**Background**

Builders of vacuum equipment need a 90° elbow fitting for the DN50 roughing line between pump and chamber. Their pipe ends never line up exactly, they grow when heated and the pump shakes them, so the fitting must give. A small side port on the outside of the bend takes a gauge, vent valve or purge line. It is delivered closed.

**Goals**

- Take up 4 mm of shortening, 3 mm of lengthening or 4° of tilt, one at a time.
- Let a 43 mm ball through the main passage; keep 8 mm clear in the side port.
- Open and close the port by hand, without tools. A strong hand must not damage it.
- Work from 10⁻⁷ mbar to 1.5 bar absolute, at 0 to 130 °C.
- Leak no more than 10⁻⁹ mbar l/s of helium, with no pockets that trap gas or wash water.

**Constraints**

- 2,000 a year.
- Main ends to ISO 2861 KF50: 75 mm outside, recess 52.2 × 2.5 mm, rim 3 mm, back 15°. The customer's clamps need 13 mm behind each sealing face, with nothing over 57 mm across behind the tapered back.
- Side port to KF10: 30 mm outside, recess 12.2 × 2.5 mm, same rim and back.
- Sealing faces 130 and 75 mm from the crossing of the axes, within 2 mm.
- As delivered, no more than 70 mm past either axis on the outside of the bend.
- At most 850 g, closed port included.
- The pipes at both ends are anchored; each anchor takes 400 N in any direction.
- The maker builds welded vacuum fittings. Special tooling for the port's closure must also serve its other KF10 and KF16 fittings (necks up to 20 mm).

The designer's answer:

### What the line does to the fitting

Vacuum pulls a flexible leg shorter. With folds 65 mm outside and 50 mm inside, the mean diameter is 57.5 mm: 2,600 mm² × 0.101 MPa = 263 N. At 1.5 bar absolute the leg is pushed longer with about 130 N. The anchors take 400 N, so they can carry both.

For the port's closure I take 1.5 N m as a strong hand. On an M5 thread that gives 1.5 / (0.2 × 0.005) = 1,500 N.

### Where the flexibility goes

| Option | Result |
|---|---|
| Separate bellows clamped to a plain elbow | 75 mm elbow + 3.9 mm seal + two 16.5 mm hubs + 34 mm of folds = 146 mm. The leg is 130 mm |
| Bellows welded into the short leg | Hub, folds and collar take 64 mm, leaving 11 mm for a bend in 54 mm tube |
| The whole bend flexible | The side port has no rigid wall to sit on |
| **Bellows welded into the long leg** | Fits, with no extra seal |

The long leg adds up from its sealing face: hub flange 16.5, bellows 34.15, collar 13.5. The collar's seam then lies 65.85 mm from the crossing.

The bellows has eight crests at 4 mm pitch in one 0.15 mm ply. I rate it for 5 mm in, 3.4 mm out or 5°, each on its own. 5 mm is 15% of its length. Tie rods would add parts to do what the anchors already do, so there are none. The drawing shows the folds as a plain envelope.

### A bend that fits 75 mm

| Option | Result |
|---|---|
| Mitred tube | About 206 mm of extra seam to leak |
| Bend at 1.5 diameters | 81 mm radius; the flange's seat leaves 70.5 mm |
| **Bend at 70 mm radius** | 1.3 diameters, with 0.5 mm straight at the short end |

The tube is 54.0 × 2.4 mm. Bending leaves the ends out of round, so both are milled to a 52.5 mm spigot and a 50 mm bore. A 2.0 mm wall would leave nothing to clean up at 50 mm. At the long end the elbow stops 3.15 mm short of the full quarter turn, which makes room for the collar.

### Joints without pockets

- **Flat flange.** It sits over the spigot and is welded from inside, so the socket is open to air only.
- **Branch.** A 12.7 mm tube passes through the bend's wall and is also welded from inside. An outside weld would leave a gap round the tube facing the vacuum. The tube's end stands less than 1 mm into the bore.
- **Collar to elbow.** The inside is hard to reach past the folds, so this stepped butt is fused right through from outside.
- **Bellows.** Its flat end rims are edge welded to 58 mm beads on hub flange and collar. Inside a 1 mm land each bead's face falls away by 0.6 mm, so the lap is an open wedge that pumps out and washes.
- **Centring ring.** Its web meets the port's flanges metal on metal, which would shut in a little gas beside the O-ring. One plunge of a 3 mm end mill, 0.3 mm deep, notches each face of the web and opens that space to the gap round the lip.

The port's face stands 55 mm from the bend's centre line, which leaves about 22 mm between clamp and elbow for fingers.

### Closing the port by hand

The KF10 form calls for a clamp that wedges two tapered backs together.

| Option | Result |
|---|---|
| Halves on one common pin | The pin dictates where each half seats |
| Two loose halves with two screws | Two fasteners to undo, and loose parts to drop |
| **Two alike halves, a two-pin link, a swinging bolt and a wing nut** | Each half finds its seat; one shape serves twice |

A centring ring carries a 5 mm O-ring cord. Its 3.9 mm web is a metal stop, so the squeeze is 22% however hard the nut is turned. The closed rims measure 3 + 3.9 + 3 = 9.9 mm. The groove is 9.8 mm there. The link's 0.4 mm of play opens it by about 0.06 mm, so the flanks only just bear before the forks meet. After that, more torque presses fork on fork. A gap of at least 1.2 mm stays at the hinge.

The bolt is 50 mm from the hinge and the flanges 22.5 mm. If the forks carried nothing, the link would see 1,500 × 27.5 / 22.5 = 1,830 N. Beside its holes it has 5.2 × 2.28 mm of steel: 155 MPa. The 22 mm clamp bore clears the 20 mm necks of KF16 fittings.

### Pieces, materials and processes

| Piece | Material | Process | What that asks of the shape |
|---|---|---|---|
| Elbow | 304L | Push bend, mill ends, drill, tumble | Stock tube, wall to spare at the ends |
| Flat flange, hub flange, collar | 304L | Turn from hollow bar | On the flanges, recess and sealing face in one chucking |
| Bellows | 316L | Hydroform thin tube, trim rims | Even round folds |
| Branch tube | 304L | Saw | Square ends |
| Port flange, blank, centring ring | 304L | Turn from bar, notch the ring | Sealing faces finish turned |
| Clamp half (2) | Aluminium A380 | Die cast, machine flanks, drill, tumble | 1.5° draft, 0.3 mm to machine off each flank, one die for both |
| Link | 42CrMo4, zinc plated | Laser cut | Flat stock sheet |

A casting die for 4,000 halves a year is allowed because the same clamp serves the whole KF10 and KF16 range. Aluminium and zinc stay on the air side.

Bought: FKM O-ring 15 × 5, eye bolt M5 × 40, M5 wing nut and washer, and three 4 × 14 spring pins. FKM is rated for −10 to 150 °C.

### Order of assembly

1. Weld port flange to branch tube, then the branch into the elbow.
2. Weld on the flat flange.
3. Centre collar, bellows and hub flange on one mandrel and edge weld both rims. Weld this unit to the elbow in a fixture that squares both flanges.
4. Passivate, wash and test with helium, in a fixture that holds both flanges apart.
5. Pin link and eye bolt to the clamp halves; add washer and nut.
6. Fit O-ring, ring and blank; fold the clamp round them and tighten by hand.

### Check against the brief

| Target | Verdict |
|---|---|
| 4 mm in, 3 mm out, 4° | Rated 5, 3.4 and 5°; to be tested. Life under heating and the pump's shaking isn't shown: see bellows stress below |
| 43 mm ball | Met: 48.3 mm at the branch's end, the tightest place |
| 8 mm in the port | Met: 10 mm in the centring ring |
| By hand, no tools | Met for nut and bolt: slacken three turns and swing the bolt out. Missed where the taper sticks: the push it needs must be tested and a thumb lip sized to it |
| Strong hand | Bolt 1,500 N / 14.2 mm² = 106 MPa, link 155 MPa. Missed by the clamp halves until their groove has its tolerance; they are then to be tested |
| 10⁻⁷ mbar, 10⁻⁹ mbar l/s | To be tested |
| 1.5 bar absolute | Elbow wall under 1 MPa; bellows to be tested |
| 0 to 130 °C | Met by the O-ring: rated −10 to 150 °C. Not shown for the bellows, whose yield falls with heat |
| No pockets | Met at the welds, if the collar's fuses right through. Met at the port: the notch in each face of the ring's web is 1.65 × 0.3 mm = 0.5 mm² at its narrowest, and the gap round the lip is 0.1 mm |
| KF50 and KF10 ends | Met: drawn 75 and 30 mm outside, recesses 52.2 and 12.2 × 2.5 mm, rims 3 mm, backs 15° |
| 13 mm for clamps, 57 mm across | Met: 15 mm at the hub flange, 16 mm at the flat flange |
| Legs 130 and 75 mm | Met as drawn; the welding fixture must hold 2 mm |
| 70 mm past the axes | Met: 59 mm, at the wing nut |
| 850 g | Met: 730 g, of which the elbow is about 330 g |
| 400 N on the anchors | 263 N from vacuum; the folds' own spring adds an estimated 70 N at most, to be tested |
| Shared closure | Met: KF10 and KF16 share the 30 mm rim, and the 22 mm clamp bore clears 20 mm necks |

Weak spots, all still open:

- **Bellows stress.** I estimate 410 MPa at full stroke under vacuum, against a yield of about 450 MPa as cold formed. The yield at 130 °C has still to be set against that stress. The bellows must never be annealed, and its fatigue life is unproven. The buyer must tell us how often the pipes heat up and how far and fast the pump shakes them; from that the life is to be worked out, then tested, before release.
- **No stops.** Pumped down with one end loose, the bellows is pulled past its travel. It must not be twisted either. The model has nothing to prevent this: it relies on the anchors that the brief promises at both ends. A warning must still be added to the fitting, to anchor both ends before pumping and never to twist it.
- **Groove tolerance.** Left as cast, a groove with both flanks at their narrow limits may yield locally at its root; at their wide limits the squeeze drops to an estimated 19%. So each flank is cast with 0.3 mm to spare and machined, one more operation on every half. The model gives the groove's width but no tolerance. That has still to be worked out, from the limits of the rims and the ring's web and from what the root can bear, before the clamp is released.
- **Sticking taper.** Dry 15° flanks can lock. The halves then need a push, and the model has no thumb lip. One must be added at the fork of each half before the die is cut, sized from the push test.

design.py (build123d, millimetres) builds the pieces and their assembly, and ends with product, the parts list, where each made piece names the folder of its shop programs. Its other words: bodies: what moves as one, the first standing still; joins: how the copies of a body hold; joints: a tree, each at 0 in the pose drawn; after: joints that move first; holds_by: the pair that keeps a setting, or hand, or load; lifted: off the floor for this move; stops: copies that meet at the end of a range; springs: their two ends; order: each copy with the way it comes from, and how far; show: about six seconds of the product at work; comes_out: pulls right out; flexes: a piece that bends as the hinge; part_of: the larger machine; yearly: how many are made in a year; spec: the ratings, loads, sizes and flows of such a product; turn: leaves its place by turning.

FILE: design.py
"""KF50 90 degree vacuum elbow with a formed bellows and a blanked KF10 side port."""
from math import radians, tan

from build123d import *


# Flanges to ISO 2861: KF50 and KF10
kf50_d, kf50_recess = 75, 52.2
kf10_d, kf10_recess = 30, 12.2
rim, recess_depth, back_angle = 3, 2.5, 15
back_slope = tan(radians(back_angle))
edge_break = 0.3
flat_thick, blank_thick = 5.5, 5
port_seat, socket_land = 3.5, 0.5  # sealing face to the branch's end, and the land round it
weld_play = 0.1  # of an end in its weld socket, close enough to fuse without filler

# Elbow and branch; the legs run from the crossing of the axes to the sealing faces
long_leg, short_leg, bend_radius = 130, 75, 70
tube_d, bore = 2.125 * IN, 50
tube_wall = 2.4  # bends without wrinkles at this radius
spigot_d, spigot_length, bore_depth = 52.5, 1, 2.5  # both ends are milled true, outside and to the bore
flat_seat = flat_thick - spigot_length
tangent = short_leg - bend_radius - flat_seat
branch_d, branch_bore = 0.5 * IN, 10.3
branch_socket = branch_d + weld_play
branch_angle = 50  # round the bend from the flat flange
branch_foot = 23.7  # centre line to the branch's end, which passes through the wall for the inside weld
port_reach = 55  # centre line to the port's sealing face
branch_length = port_reach - port_seat - branch_foot

# Bellows leg: eight crests and nine roots. The outer flanks are flat rims (B cuffs), edge welded to the beads of
# hub flange and collar. The full stroke takes about 70 N and bends the ply to 320 MPa, or 410 under vacuum;
# as formed it yields at about 450. The pipe run's anchors carry the vacuum's pull of 260 N
crest_d, folds, fold_pitch = 65, 8, 4
ply = 0.15
bellows_length = (folds + 0.5) * fold_pitch + ply  # over the rims
formed_length = (folds + 1) * fold_pitch  # before the rims are trimmed
trimmed = (formed_length - bellows_length) / 2
squeeze, stretch, sway = 5, 3.4, 5  # travel in mm, mm and degrees, each on its own
bead_d, bead_wide = 58, 1
bead_land, bead_relief = 1, 0.6  # inside its land the end face falls away, so the lap traps no gas
neck_d, hub_length = 55.5, 16.5
collar_d, collar_length, collar_chamfer, collar_land = 56.5, 13.5, 1.5, 2.5
collar_seam = long_leg - hub_length - bellows_length - collar_length  # from the crossing
cut_back = bend_radius - collar_seam - spigot_length  # the elbow ends short of the full bend

# KF10 centring ring and O-ring
ring_lip_d, ring_lip, ring_bore, web_d, web = 12, 2, 10, 16, 3.9
notch_d, notch_deep = 3, 0.3  # one plunge of an end mill in each face of the web lets out the gas beside the O-ring
notch_x = (kf10_recess + notch_d) / 2  # from the edge of the flange's recess out past the web
oring_bore, cord, seat_d = 15, 5, 15.2

# KF10/16 clamp, the same for the maker's whole range of KF10 and KF16 fittings
clamp_d, clamp_bore, clamp_wide = 45, 22, 16
# The halves stand apart at the hinge only, and the forks are the stop that limits the wedge: the seal is home
# before they meet, and more torque presses fork on fork
hinge_gap = 1.2
groove_wide = 9.8  # at the flanges' rim, as machined; the casting has 0.3 to spare on each flank
groove_d, groove_round = 34, 2.5
# Each flank is drawn 0.05 into its flange: 0.03 takes up the link's play and 0.02 is the clamp's spring
lead_in = 25  # degrees at each end over which the groove runs out straight
flank_lead, flank_relief = 55, 0.3  # the flanks fall away sooner, to spare the thin walls at both slots
hinge_x, bolt_x, pin_z = -22.5, 27.5, 6.2
lobe_r = pin_z - hinge_gap / 2
fork_x, fork_top = 33, 11.5
lobe_blend, fork_blend, tip_round, cast_round, draft = 20, 3, 1.2, 0.8, 1.5
link_slot, link_slot_x = 2.8, -17
fork_slot, fork_slot_x = 6.2, 20
pin_d, pin_bore, pin_slit, pin_length = 4, 2.4, 0.4, 14
link_bore, eye_bore = pin_d + 0.4, pin_d + 0.1
link_wide, link_thick = 9.6, 2.28
bolt_d, pitch, bolt_length, thread_length, bolt_chamfer = 5, 0.8, 40, 26, 0.6
eye_d, eye_wide = 10, 5.8  # eye to GB/T 798
washer_d, washer_bore, washer_thick = 10, 5.3, 1
boss_d, boss_top_d, boss_high, boss_round = 12.5, 11, 10, 2
wing_span, wing_gap, wing_high, wing_thick, wing_foot = 29, 12.5, 23, 3, 2
wing_turn = -53

lean_x, lean_y, crossing_high = -7.5, 4.3, 27.8


def back_height(outside, d):
    """Thickness of a KF flange at diameter d of its tapered back."""
    return rim + (outside - d) / 2 * back_slope


def back_diameter(outside, thick):
    """Diameter at which the tapered back of a KF flange reaches that thickness."""
    return outside - 2 * (thick - rim) / back_slope


def kf_outline(outside, recess, back_d):
    """(r, z) from the recess over sealing face and rim up the tapered back."""
    r = outside / 2
    return [(recess / 2, recess_depth), (recess / 2, edge_break), (recess / 2 + edge_break, 0),
            (r - edge_break, 0), (r, edge_break), (r, rim - edge_break),
            *[(d / 2, back_height(outside, d)) for d in (outside - 2 * edge_break, back_d)]]


def bead_outline(d, length):
    """(r, z) from a neck of diameter d over the bead to the end face."""
    r, under = bead_d / 2, length - bead_wide
    return [(d / 2, under - (r - d / 2)), (r, under), (r, length)]


def bead_face(length):
    """(r, z) from the land that the bellows' rim lies on down to the bore."""
    return [(bead_d / 2 - bead_land, length), (bore / 2, length - bead_relief)]


def weld_socket(d, pipe_bore, mouth, seat):
    """(r, z) down a socket of diameter d to the bore."""
    return [(d / 2, mouth), (d / 2, seat), (pipe_bore / 2, seat)]


def bore_mouth(d):
    """(r, z) over the broken edge of a bore of diameter d to the floor of the recess."""
    return [(d / 2, recess_depth + edge_break), (d / 2 + edge_break, recess_depth)]


def turned(outline):
    with BuildPart() as piece:
        with BuildSketch(Plane.XZ):
            Polygon(*outline, align=None)
        revolve(axis=Axis.Z)
    return piece.part


def tube(outside, inside, length):
    with BuildPart() as piece:
        with BuildSketch():
            Circle(outside / 2)
            Circle(inside / 2, mode=Mode.SUBTRACT)
        extrude(amount=length)
    return piece.part


elbow_socket, port_back_d = spigot_d + weld_play, branch_socket + 2 * socket_land
flat_outline = [*kf_outline(kf50_d, kf50_recess, back_diameter(kf50_d, flat_thick)),
                *weld_socket(elbow_socket, bore, flat_thick, flat_seat), *bore_mouth(bore)]
port_outline = [*kf_outline(kf10_d, kf10_recess, port_back_d),
                *weld_socket(branch_socket, branch_bore, back_height(kf10_d, port_back_d), port_seat),
                *bore_mouth(branch_bore)]
blank_outline = [*kf_outline(kf10_d, kf10_recess, back_diameter(kf10_d, blank_thick)),
                 (0, blank_thick), (0, recess_depth)]
hub_outline = [*kf_outline(kf50_d, kf50_recess, neck_d), *bead_outline(neck_d, hub_length), *bead_face(hub_length),
               *bore_mouth(bore)]
collar_socket, collar_bead = weld_socket(elbow_socket, bore, 0, spigot_length), bead_outline(collar_d, collar_length)
collar_band = [(tube_d / 2, 0), (tube_d / 2, collar_land), (collar_d / 2, collar_land + collar_chamfer)]
collar_outline = [*reversed(collar_socket), *collar_band, *collar_bead, *bead_face(collar_length)]


def make_flat_flange():
    return turned(flat_outline)


def make_port_flange():
    return turned(port_outline)


def make_blank_flange():
    return turned(blank_outline)


def make_hub_flange():
    return turned(hub_outline)


def make_collar():
    return turned(collar_outline)


def make_bellows():
    # The folds are drawn as a plain tube of the untrimmed length, sunk at each end to the rim
    with BuildPart() as bellows:
        add(tube(crest_d, bore, formed_length))
        with BuildSketch(Plane.XY, Plane.XY.offset(formed_length)):
            Circle(bead_d / 2)
        extrude(amount=trimmed, both=True, mode=Mode.SUBTRACT)
    return bellows.part


def make_branch_tube():
    return tube(branch_d, branch_bore, branch_length)


def make_elbow():
    """About the centre of the bend, from the flat flange on +X to the collar on +Y."""
    with BuildPart() as elbow:
        with BuildSketch(Plane.XZ) as section:
            with Locations((bend_radius, 0)):
                Circle(tube_d / 2)
                Circle(tube_d / 2 - tube_wall, mode=Mode.SUBTRACT)
        revolve(axis=Axis.Z, revolution_arc=90)
        extrude(section.sketch, amount=tangent)
        split(bisect_by=Plane.YZ.offset(cut_back))
        for end in Plane((bend_radius, -tangent), z_dir=(0, 1, 0)), Plane((cut_back, bend_radius), z_dir=(1, 0, 0)):
            with BuildSketch(end):
                Circle(tube_d / 2 + tube_wall)
                Circle(spigot_d / 2, mode=Mode.SUBTRACT)
            extrude(amount=spigot_length, mode=Mode.SUBTRACT)
            with BuildSketch(end):
                Circle(bore / 2)
            extrude(amount=bore_depth, mode=Mode.SUBTRACT)
        with Locations(Plane.XY.rotated((-90, 90 - branch_angle, 90)).offset(bend_radius + tube_d / 2)):
            Hole(branch_socket / 2, tube_d / 2)
        chamfer(elbow.edges(Select.LAST).filter_by(GeomType.BSPLINE).group_by(SortBy.DISTANCE)[-1], edge_break)
    return elbow.part


def make_centring_ring():
    with BuildPart() as ring:
        Cylinder(ring_lip_d / 2, web + 2 * ring_lip)
        chamfer(ring.edges().filter_by(GeomType.CIRCLE), edge_break)
        Cylinder(web_d / 2, web)
        Torus((seat_d + cord) / 2, cord / 2, mode=Mode.SUBTRACT)
        with Locations((notch_x, 0, web / 2), (notch_x, 0, -web / 2)):
            Cylinder(notch_d / 2, 2 * notch_deep, mode=Mode.SUBTRACT)
        Hole(ring_bore / 2)
    return ring.part


def clamp_sides():
    """The room between the clamp's side faces, drafted both ways from the parting through the pins."""
    wide, narrow = clamp_wide / 2, clamp_wide / 2 - clamp_d / 2 * tan(radians(draft))
    with BuildPart() as sides:
        with BuildSketch(Plane.YZ.shift_origin((0, 0, pin_z))) as section:
            Polygon((narrow, -clamp_d / 2), (wide, 0), (narrow, clamp_d / 2),
                    (-narrow, clamp_d / 2), (-wide, 0), (-narrow, -clamp_d / 2), align=None)
            fillet(section.vertices().group_by(Axis.Y)[1], lobe_r)
        extrude(amount=clamp_d, both=True)
    return sides.part


def wedge_groove(wide, lead):
    """Bore and wedge groove of the upper half, about Y, with a lead-in at each end."""
    root, mouth = (wide / 2 + (kf10_d - d) / 2 * back_slope for d in (groove_d, clamp_bore))
    with BuildPart() as groove:
        with BuildSketch(Plane.XY.rotated((0, -lead, 0))) as section:
            Polygon((clamp_bore / 2, -mouth), (groove_d / 2, -root), (groove_d / 2, root), (clamp_bore / 2, mouth),
                    align=None)
            fillet(section.vertices().group_by(Axis.X)[-1], groove_round)
            Rectangle(clamp_bore / 2, 4 * clamp_wide, align=(Align.MIN, Align.CENTER))
        revolve(axis=-Axis.Y, revolution_arc=180 - 2 * lead)
        mirror(extrude(section.sketch, amount=-clamp_bore), about=Plane.YZ)
    return groove.part


def clamp_groove():
    """The groove, with its flanks relieved toward both ends."""
    with BuildPart() as groove:
        add(wedge_groove(groove_wide, flank_lead))
        add(wedge_groove(groove_wide + 2 * flank_relief, lead_in), mode=Mode.INTERSECT)
    return groove.part


def clamp_casting():
    """The upper half as cast, but with its flanks machined: hinge lobes toward -X, fork toward +X."""
    sides, groove = clamp_sides(), clamp_groove()
    tip = fork_x - lobe_r * tan(radians(2 * draft))
    with BuildPart() as half:
        with BuildSketch(Plane.XZ) as outline:
            Circle(clamp_d / 2)
            split(bisect_by=Plane.ZX.offset(hinge_gap / 2))
            Polygon((hinge_x, hinge_gap / 2), (0, hinge_gap / 2), (clamp_bore / 4, 0), (tip, 0), (fork_x, pin_z),
                    (tip, fork_top), (0, fork_top), (hinge_x, pin_z), align=None)
            with Locations((hinge_x, pin_z)):
                Circle(lobe_r)
            for near, radius in (((link_slot_x, fork_top), lobe_blend), ((fork_slot_x, fork_top), fork_blend),
                                 ((tip, fork_top), tip_round), ((fork_x, pin_z), lobe_r), ((tip, 0), tip_round)):
                fillet(outline.vertices().sort_by_distance(near)[0], radius)
        extrude(amount=clamp_wide, both=True)
        add(sides, mode=Mode.INTERSECT)
        fillet([e for e in half.edges() if abs(e.center().Y) > 1 and (e.length < clamp_d or e.center().Z < hinge_gap)],
               cast_round)
        add(groove, mode=Mode.SUBTRACT)
        # Below the parting the link's slot opens into the groove
        for x, wide, way in ((fork_slot_x, fork_slot, 1), (fork_slot_x, fork_slot, -1),
                             (link_slot_x, link_slot, 1), (-clamp_bore / 2, link_slot, -1)):
            with BuildSketch(Plane.XY.offset(pin_z)):
                with Locations((x, 0)):
                    RectangleRounded(clamp_d, wide, cast_round, align=(Align.MIN if x > 0 else Align.MAX, Align.CENTER))
            extrude(amount=way * fork_top, taper=-draft, mode=Mode.SUBTRACT)
    return half.part


def make_clamp_half():
    casting = clamp_casting()
    with BuildPart() as half:
        add(casting)
        with BuildSketch(Plane.XZ):
            with Locations((hinge_x, pin_z), (bolt_x, pin_z)):
                Circle(pin_d / 2)
        extrude(amount=clamp_wide, both=True, mode=Mode.SUBTRACT)
    return half.part


def make_link():
    with BuildPart() as link:
        with BuildSketch():
            SlotCenterToCenter(2 * pin_z, link_wide, rotation=90)
            with Locations((0, pin_z), (0, -pin_z)):
                Circle(link_bore / 2, mode=Mode.SUBTRACT)
        extrude(amount=link_thick / 2, both=True)
    return link.part


def make_eye_bolt():
    """M5, along Z from the middle of its eye."""
    with BuildPart() as bolt:
        Cylinder(bolt_d / 2, bolt_length, align=(Align.CENTER, Align.CENTER, Align.MIN))
        chamfer(bolt.edges().sort_by(Axis.Z)[-1], bolt_chamfer)
        Sphere(eye_d / 2)
        Box(2 * eye_d, eye_wide, 3 * bolt_length, mode=Mode.INTERSECT)
        with Locations(Plane.XZ):
            Hole(eye_bore / 2)
    return bolt.part


def make_wing_nut():
    with BuildPart() as nut:
        with BuildSketch(Plane.XZ) as wing:
            with BuildLine():
                root, crotch = (bolt_d / 2, wing_foot), (bolt_d / 2, boss_high - wing_foot)
                inner, outer = (wing_gap / 2, wing_high), (wing_span / 2, wing_high - cast_round)
                Spline(root, outer, tangents=((1, 0), (0, 1)))
                SagittaArc(outer, inner, -cast_round / 2)
                Spline(inner, crotch, tangents=((0, -1), (-1, -1)))
                Line(crotch, root)
            make_face()
            fillet(wing.vertices().sort_by(Axis.Y)[-2:], tip_round)
        extrude(amount=wing_thick / 2, both=True)
        fillet(nut.edges().filter_by(Plane.XZ).filter_by(lambda e: e.center().X > bolt_d / 2 + 1), cast_round)
        mirror(about=Plane.YZ)
        with BuildSketch(Plane.YZ) as boss:
            Polygon((0, 0), (boss_d / 2, 0), (boss_top_d / 2, boss_high), (0, boss_high), align=None)
            fillet(boss.vertices().sort_by(Axis.X)[-2:], boss_round)
        revolve(axis=Axis.Z)
        Hole(bolt_d / 2)  # M5
    return nut.part


def make_spring_pin():
    """ISO 8752, as it sits in its hole; free, it is 0.4 to 0.6 larger."""
    with BuildPart() as pin:
        Cylinder(pin_d / 2, pin_length)
        chamfer(pin.edges().filter_by(GeomType.CIRCLE), edge_break)
        Hole(pin_bore / 2)
        Box(pin_d, pin_slit, pin_length, align=(Align.MIN, Align.CENTER, Align.CENTER), mode=Mode.SUBTRACT)
    return pin.part


def make_washer():
    return tube(washer_d, washer_bore, washer_thick)


def make_o_ring():
    with BuildPart() as ring:
        Torus((oring_bore + cord) / 2, cord / 2)  # drawn free; the flanges squeeze it by 22% to the web
    return ring.part


# Places. At a flange Z runs from the sealing face into the fitting.
crossing = Pos(0, 0, crossing_high) * Rot(0, lean_y, 0) * Rot(lean_x, 0, 0)
bend = crossing * Pos(-bend_radius, -bend_radius)
long_end = crossing * Pos(-long_leg, 0) * Rot(0, 90, 0)
short_end = crossing * Pos(0, -short_leg) * Rot(-90, 0, 0)
clamp = bend * Rot(0, 0, branch_angle) * Pos(bend_radius + port_reach + web / 2, 0) * Rot(0, 0, 90)
seal = clamp * Rot(90, 0, 0)
port = clamp * Rot(-90, 0, 0) * Pos(0, 0, web / 2)
lower_pin, upper_pin, bolt_pin = (seal * Pos(x, z) for x, z in ((hinge_x, -pin_z), (hinge_x, pin_z), (bolt_x, -pin_z)))
fork = clamp * Pos(bolt_x, 0, fork_top)

if __name__ == "__main__":
    half, pin = make_clamp_half(), make_spring_pin()
    assembly = Compound(children=[
        bend * make_elbow(),  # Elbow-1
        short_end * make_flat_flange(),  # Flat flange-1
        crossing * Pos(-collar_seam, 0) * Rot(0, -90, 0) * make_collar(),  # Collar-1
        long_end * Pos(0, 0, hub_length - trimmed) * make_bellows(),  # Bellows-1
        long_end * make_hub_flange(),  # Hub flange-1
        port * Pos(0, 0, port_seat) * make_branch_tube(),  # Branch tube-1
        port * make_port_flange(),  # Port flange-1
        seal * make_centring_ring(),  # Centring ring-1
        seal * make_o_ring(),  # O-ring-1
        seal * Pos(0, 0, web / 2) * make_blank_flange(),  # Blank flange-1
        clamp * Rot(180, 0, 0) * half,  # Clamp half-1
        clamp * half,  # Clamp half-2
        seal * Pos(hinge_x, 0) * make_link(),  # Link-1
        *[place * pin for place in (lower_pin, upper_pin, bolt_pin)],  # Spring pin
        clamp * Pos(bolt_x, 0, -pin_z) * make_eye_bolt(),  # Eye bolt-1
        fork * make_washer(),  # Washer-1
        fork * Pos(0, 0, washer_thick) * Rot(0, 0, wing_turn) * make_wing_nut(),  # Wing nut-1
    ])


def at(place, z=0):
    return list((place * Pos(0, 0, z)).position)


def along(place, sign=1):
    return list(Plane(place).z_dir * sign)


def made(folder, material="stainless steel 304L", finish="stainless steel", **more):
    return {"folder": folder, "material": material, "finish": finish, **more}


def m5(male, start, end):
    return [{"male": male, "d": bolt_d, "pitch": pitch, "from": [0, 0, start], "to": [0, 0, end]}]


slackened, swung, folded_back, taken_off = 3 * 360, 60, 184, 20
opened = {"nut": slackened, "swing": swung, "link": 40, "open": 60}
vacuum_side = ["Elbow-1", "Flat flange-1", "Collar-1", "Bellows-1", "Hub flange-1", "Branch tube-1",
               "Port flange-1", "Centring ring-1", "O-ring-1", "Blank flange-1"]
product = {
    "name": "KF50 90 degree elbow with bellows and KF10 side port",
    "yearly": 2000,
    "part_of": "vacuum line",
    "pieces": {
        "Elbow": made("elbow", finish="matt stainless steel"),
        "Flat flange": made("flat_flange"),
        "Collar": made("collar", finish="matt stainless steel"),
        "Bellows": made("bellows", "stainless steel 316L", flexible=True),
        "Hub flange": made("hub_flange"),
        "Branch tube": made("branch_tube"),
        "Port flange": made("port_flange"),
        "Centring ring": made("centring_ring"),
        "Blank flange": made("blank_flange"),
        "Clamp half": made("clamp_half", "aluminium A380", "aluminium"),
        "Link": made("link", "alloy steel 42CrMo4", "zinc steel"),
        "Eye bolt": {"bought": "eye bolt GB/T 798 M5 x 40, long thread, 8.8, nickel plated",
                     "material": "bolt steel 23MnB4", "finish": "nickel", "grams": 8,
                     "threads": m5(True, bolt_length, bolt_length - thread_length)},
        "Wing nut": {"bought": "cold-formed wing nut M5, high wings, nickel plated",
                     "material": "cold-heading steel C10C", "finish": "nickel", "grams": 13,
                     "threads": m5(False, 0, boss_high)},
        "O-ring": {"bought": "ORING 15x5", "material": "rubber FKM", "finish": "black rubber"},
        "Spring pin": {"bought": "slotted spring pin ISO 8752 4 x 14", "material": "spring steel",
                       "finish": "blackened steel", "grams": 0.9},
        "Washer": {"bought": "ISO7089 M5"},
    },
    "bodies": {
        "elbow": ["Elbow-1"],
        "free end": ["Hub flange-1"],
        "seal": ["Centring ring-1", "O-ring-1"],
        "blank": ["Blank flange-1"],
        "lower half": ["Clamp half-1", "Spring pin-1", "Spring pin-3"],
        "link": ["Link-1"],
        "upper half": ["Clamp half-2", "Spring pin-2"],
        "bolt": ["Eye bolt-1"],
        "nut": ["Wing nut-1", "Washer-1"],  # the washer is loose on the bolt, and is moved with the nut
    },
    "joins": [
        # TIG: the flanges and the branch from inside, so that their sockets are open to the air side only;
        # the collar's stepped butt from outside, fused right through over argon
        ["Flat flange-1", "Elbow-1", "weld"],
        ["Collar-1", "Elbow-1", "weld"],
        ["Branch tube-1", "Elbow-1", "weld"],
        ["Port flange-1", "Branch tube-1", "weld"],
        # Laser edge welds round rim and bead, with all three pieces centred on one mandrel
        ["Bellows-1", "Collar-1", "weld"],
        ["Bellows-1", "Hub flange-1", "weld"],
        ["Spring pin-1", "Clamp half-1", "press"],
        ["Spring pin-2", "Clamp half-2", "press"],
        ["Spring pin-3", "Clamp half-1", "press"],
    ],
    "joints": [
        # The bellows alone carries the hub flange, without guide or stop; the pipe run moves it.
        {"name": "flex", "type": "turn-slide", "on": "elbow", "moves": "free end",
         "at": at(long_end, hub_length + bellows_length / 2), "axis": along(long_end), "about": along(crossing),
         "range": {"slide": [-stretch, squeeze], "turn": [-sway, sway]}, "flexes": "Bellows-1", "holds_by": "load",
         "lifted": True},
        # The opened clamp turns to any place round the port, or comes off; then only the hand holds blank and seal.
        {"name": "clamp", "type": "turn-slide", "on": "elbow", "moves": "lower half", "at": at(seal),
         "axis": along(clamp, -1), "about": along(seal), "range": {"slide": [0, taken_off], "turn": [-180, 180]},
         "after": opened, "holds_by": ["Clamp half-1", "Port flange-1"], "comes_out": True, "lifted": True},
        {"name": "blank", "type": "slide", "on": "seal", "moves": "blank", "at": at(seal), "axis": along(seal),
         "range": [0, taken_off], "after": {**opened, "clamp.slide": taken_off},
         "holds_by": ["Clamp half-1", "Blank flange-1"], "comes_out": True, "lifted": True},
        {"name": "seal", "type": "slide", "on": "elbow", "moves": "seal", "at": at(seal), "axis": along(seal),
         "range": [0, taken_off], "after": {**opened, "clamp.slide": taken_off},
         "holds_by": ["O-ring-1", "Port flange-1"], "comes_out": True, "lifted": True},
        {"name": "swing", "type": "hinge", "on": "lower half", "moves": "bolt", "at": at(bolt_pin), "axis": along(port),
         "range": [0, 216], "after": {"nut": slackened}, "holds_by": "hand", "lifted": True},
        {"name": "nut", "type": "screw", "on": "bolt", "moves": "nut", "at": at(fork), "axis": along(fork),
         "pitch": pitch, "range": [0, 360 * (bolt_length - pin_z - fork_top - washer_thick) / pitch], "comes_out": True},
        {"name": "link", "type": "hinge", "on": "lower half", "moves": "link", "at": at(lower_pin), "axis": along(seal),
         "range": [0, folded_back], "after": {"nut": slackened, "swing": swung}, "holds_by": "hand", "lifted": True},
        {"name": "open", "type": "hinge", "on": "link", "moves": "upper half", "at": at(upper_pin), "axis": along(seal),
         "range": [0, folded_back], "after": {"nut": slackened, "swing": swung}, "holds_by": "hand", "lifted": True},
    ],
    "stops": [{"joint": "nut", "at": 0, "between": ["Washer-1", "Clamp half-2"]},
              {"joint": "open", "at": 0, "between": ["Clamp half-2", "Blank flange-1"]},
              {"joint": "open", "at": 0, "between": ["Clamp half-2", "Clamp half-1"]},
              {"joint": "blank", "at": 0, "between": ["Blank flange-1", "Centring ring-1"]},
              {"joint": "seal", "at": 0, "between": ["Centring ring-1", "Port flange-1"]}],
    "springs": [{"copy": "Bellows-1", "from": ["free end", at(long_end, hub_length)],
                 "to": ["elbow", at(long_end, hub_length + bellows_length)]}],
    "order": [
        {"put": ["Elbow-1"]},
        {"group": "branch", "steps": [
            {"put": ["Branch tube-1"]},
            {"put": ["Port flange-1"], "from": along(seal), "travel": 10}]},
        {"put": ["@branch"], "from": along(seal), "travel": 20},
        {"put": ["Flat flange-1"], "from": along(short_end, -1), "travel": 20},
        {"group": "bellows unit", "steps": [
            {"put": ["Collar-1"]},
            {"put": ["Bellows-1"], "from": along(long_end, -1), "travel": 20},
            {"put": ["Hub flange-1"], "from": along(long_end, -1), "travel": 20}]},
        {"put": ["@bellows unit"], "from": along(long_end, -1), "travel": 20},
        {"group": "ring with O-ring", "steps": [
            {"put": ["Centring ring-1"]},
            {"put": ["O-ring-1"], "from": along(seal), "travel": 10}]},
        {"put": ["@ring with O-ring"], "from": along(seal), "travel": 15},
        {"put": ["Blank flange-1"], "from": along(seal), "travel": 15},
        {"group": "hinged half", "steps": [
            {"put": ["Clamp half-1"]},
            {"put": ["Link-1", "Eye bolt-1"], "from": along(clamp), "travel": 20},
            {"put": ["Spring pin-1", "Spring pin-3"], "from": along(seal), "travel": 20}]},
        {"put": ["@hinged half"], "from": along(clamp, -1), "travel": 55},
        {"put": ["Clamp half-2"], "from": along(clamp), "travel": 40},
        {"put": ["Spring pin-2"], "from": along(seal), "travel": 20},
        {"put": ["Washer-1"], "from": along(fork), "travel": 30},
        {"put": ["Wing nut-1"], "from": along(fork), "travel": 30},
    ],
    "show": [
        {"move": {"flex.slide": squeeze}, "seconds": 0.6},
        {"move": {"flex.slide": 0, "flex.turn": sway}, "seconds": 0.6},
        {"move": {"flex.turn": -sway}, "seconds": 0.6},
        {"move": {"flex.turn": 0}, "seconds": 0.3},
        {"move": {"nut": slackened}, "seconds": 0.9},
        {"move": {"swing": swung}, "seconds": 0.5},
        {"move": {"link": 40, "open": 60}, "seconds": 0.8},
        {"move": {"link": 0, "open": 0}, "seconds": 0.8},
        {"move": {"swing": 0}, "seconds": 0.5},
        {"move": {"nut": 0}, "seconds": 0.9},
    ],
    "spec": {
        "mates": [
            ["Hub flange-1", "KF50 flange", at(long_end), along(long_end, -1)],
            ["Flat flange-1", "KF50 flange", at(short_end), along(short_end, -1)],
            ["Port flange-1", "KF10 flange", at(port), along(seal)],
            ["Blank flange-1", "KF10 flange", at(seal, web / 2), along(port)],
            ["Centring ring-1", "KF10 ring", at(seal), along(seal)],
            ["Clamp half-1", "KF16 clamp", at(seal), along(seal)],
        ],
        "vacuum": vacuum_side, "wetted": vacuum_side,
        "mbar": 1e-8, "bar": 1.5, "bake_c": 150, "range_c": [-10, 150],  # absolute here; loads and flows are gauge
        "grams": 710,
        "loads": [{"in": "Elbow-1", "bar": 1.5}, {"in": "Bellows-1", "bar": 1.5}, {"joint": "nut", "newton_metres": 1.5}],
        "flows": [{"of": "vacuum", "bar": -1, "in": at(long_end, hub_length), "out": at(short_end, hub_length),
                   "bore": 47.5}],
    },
}
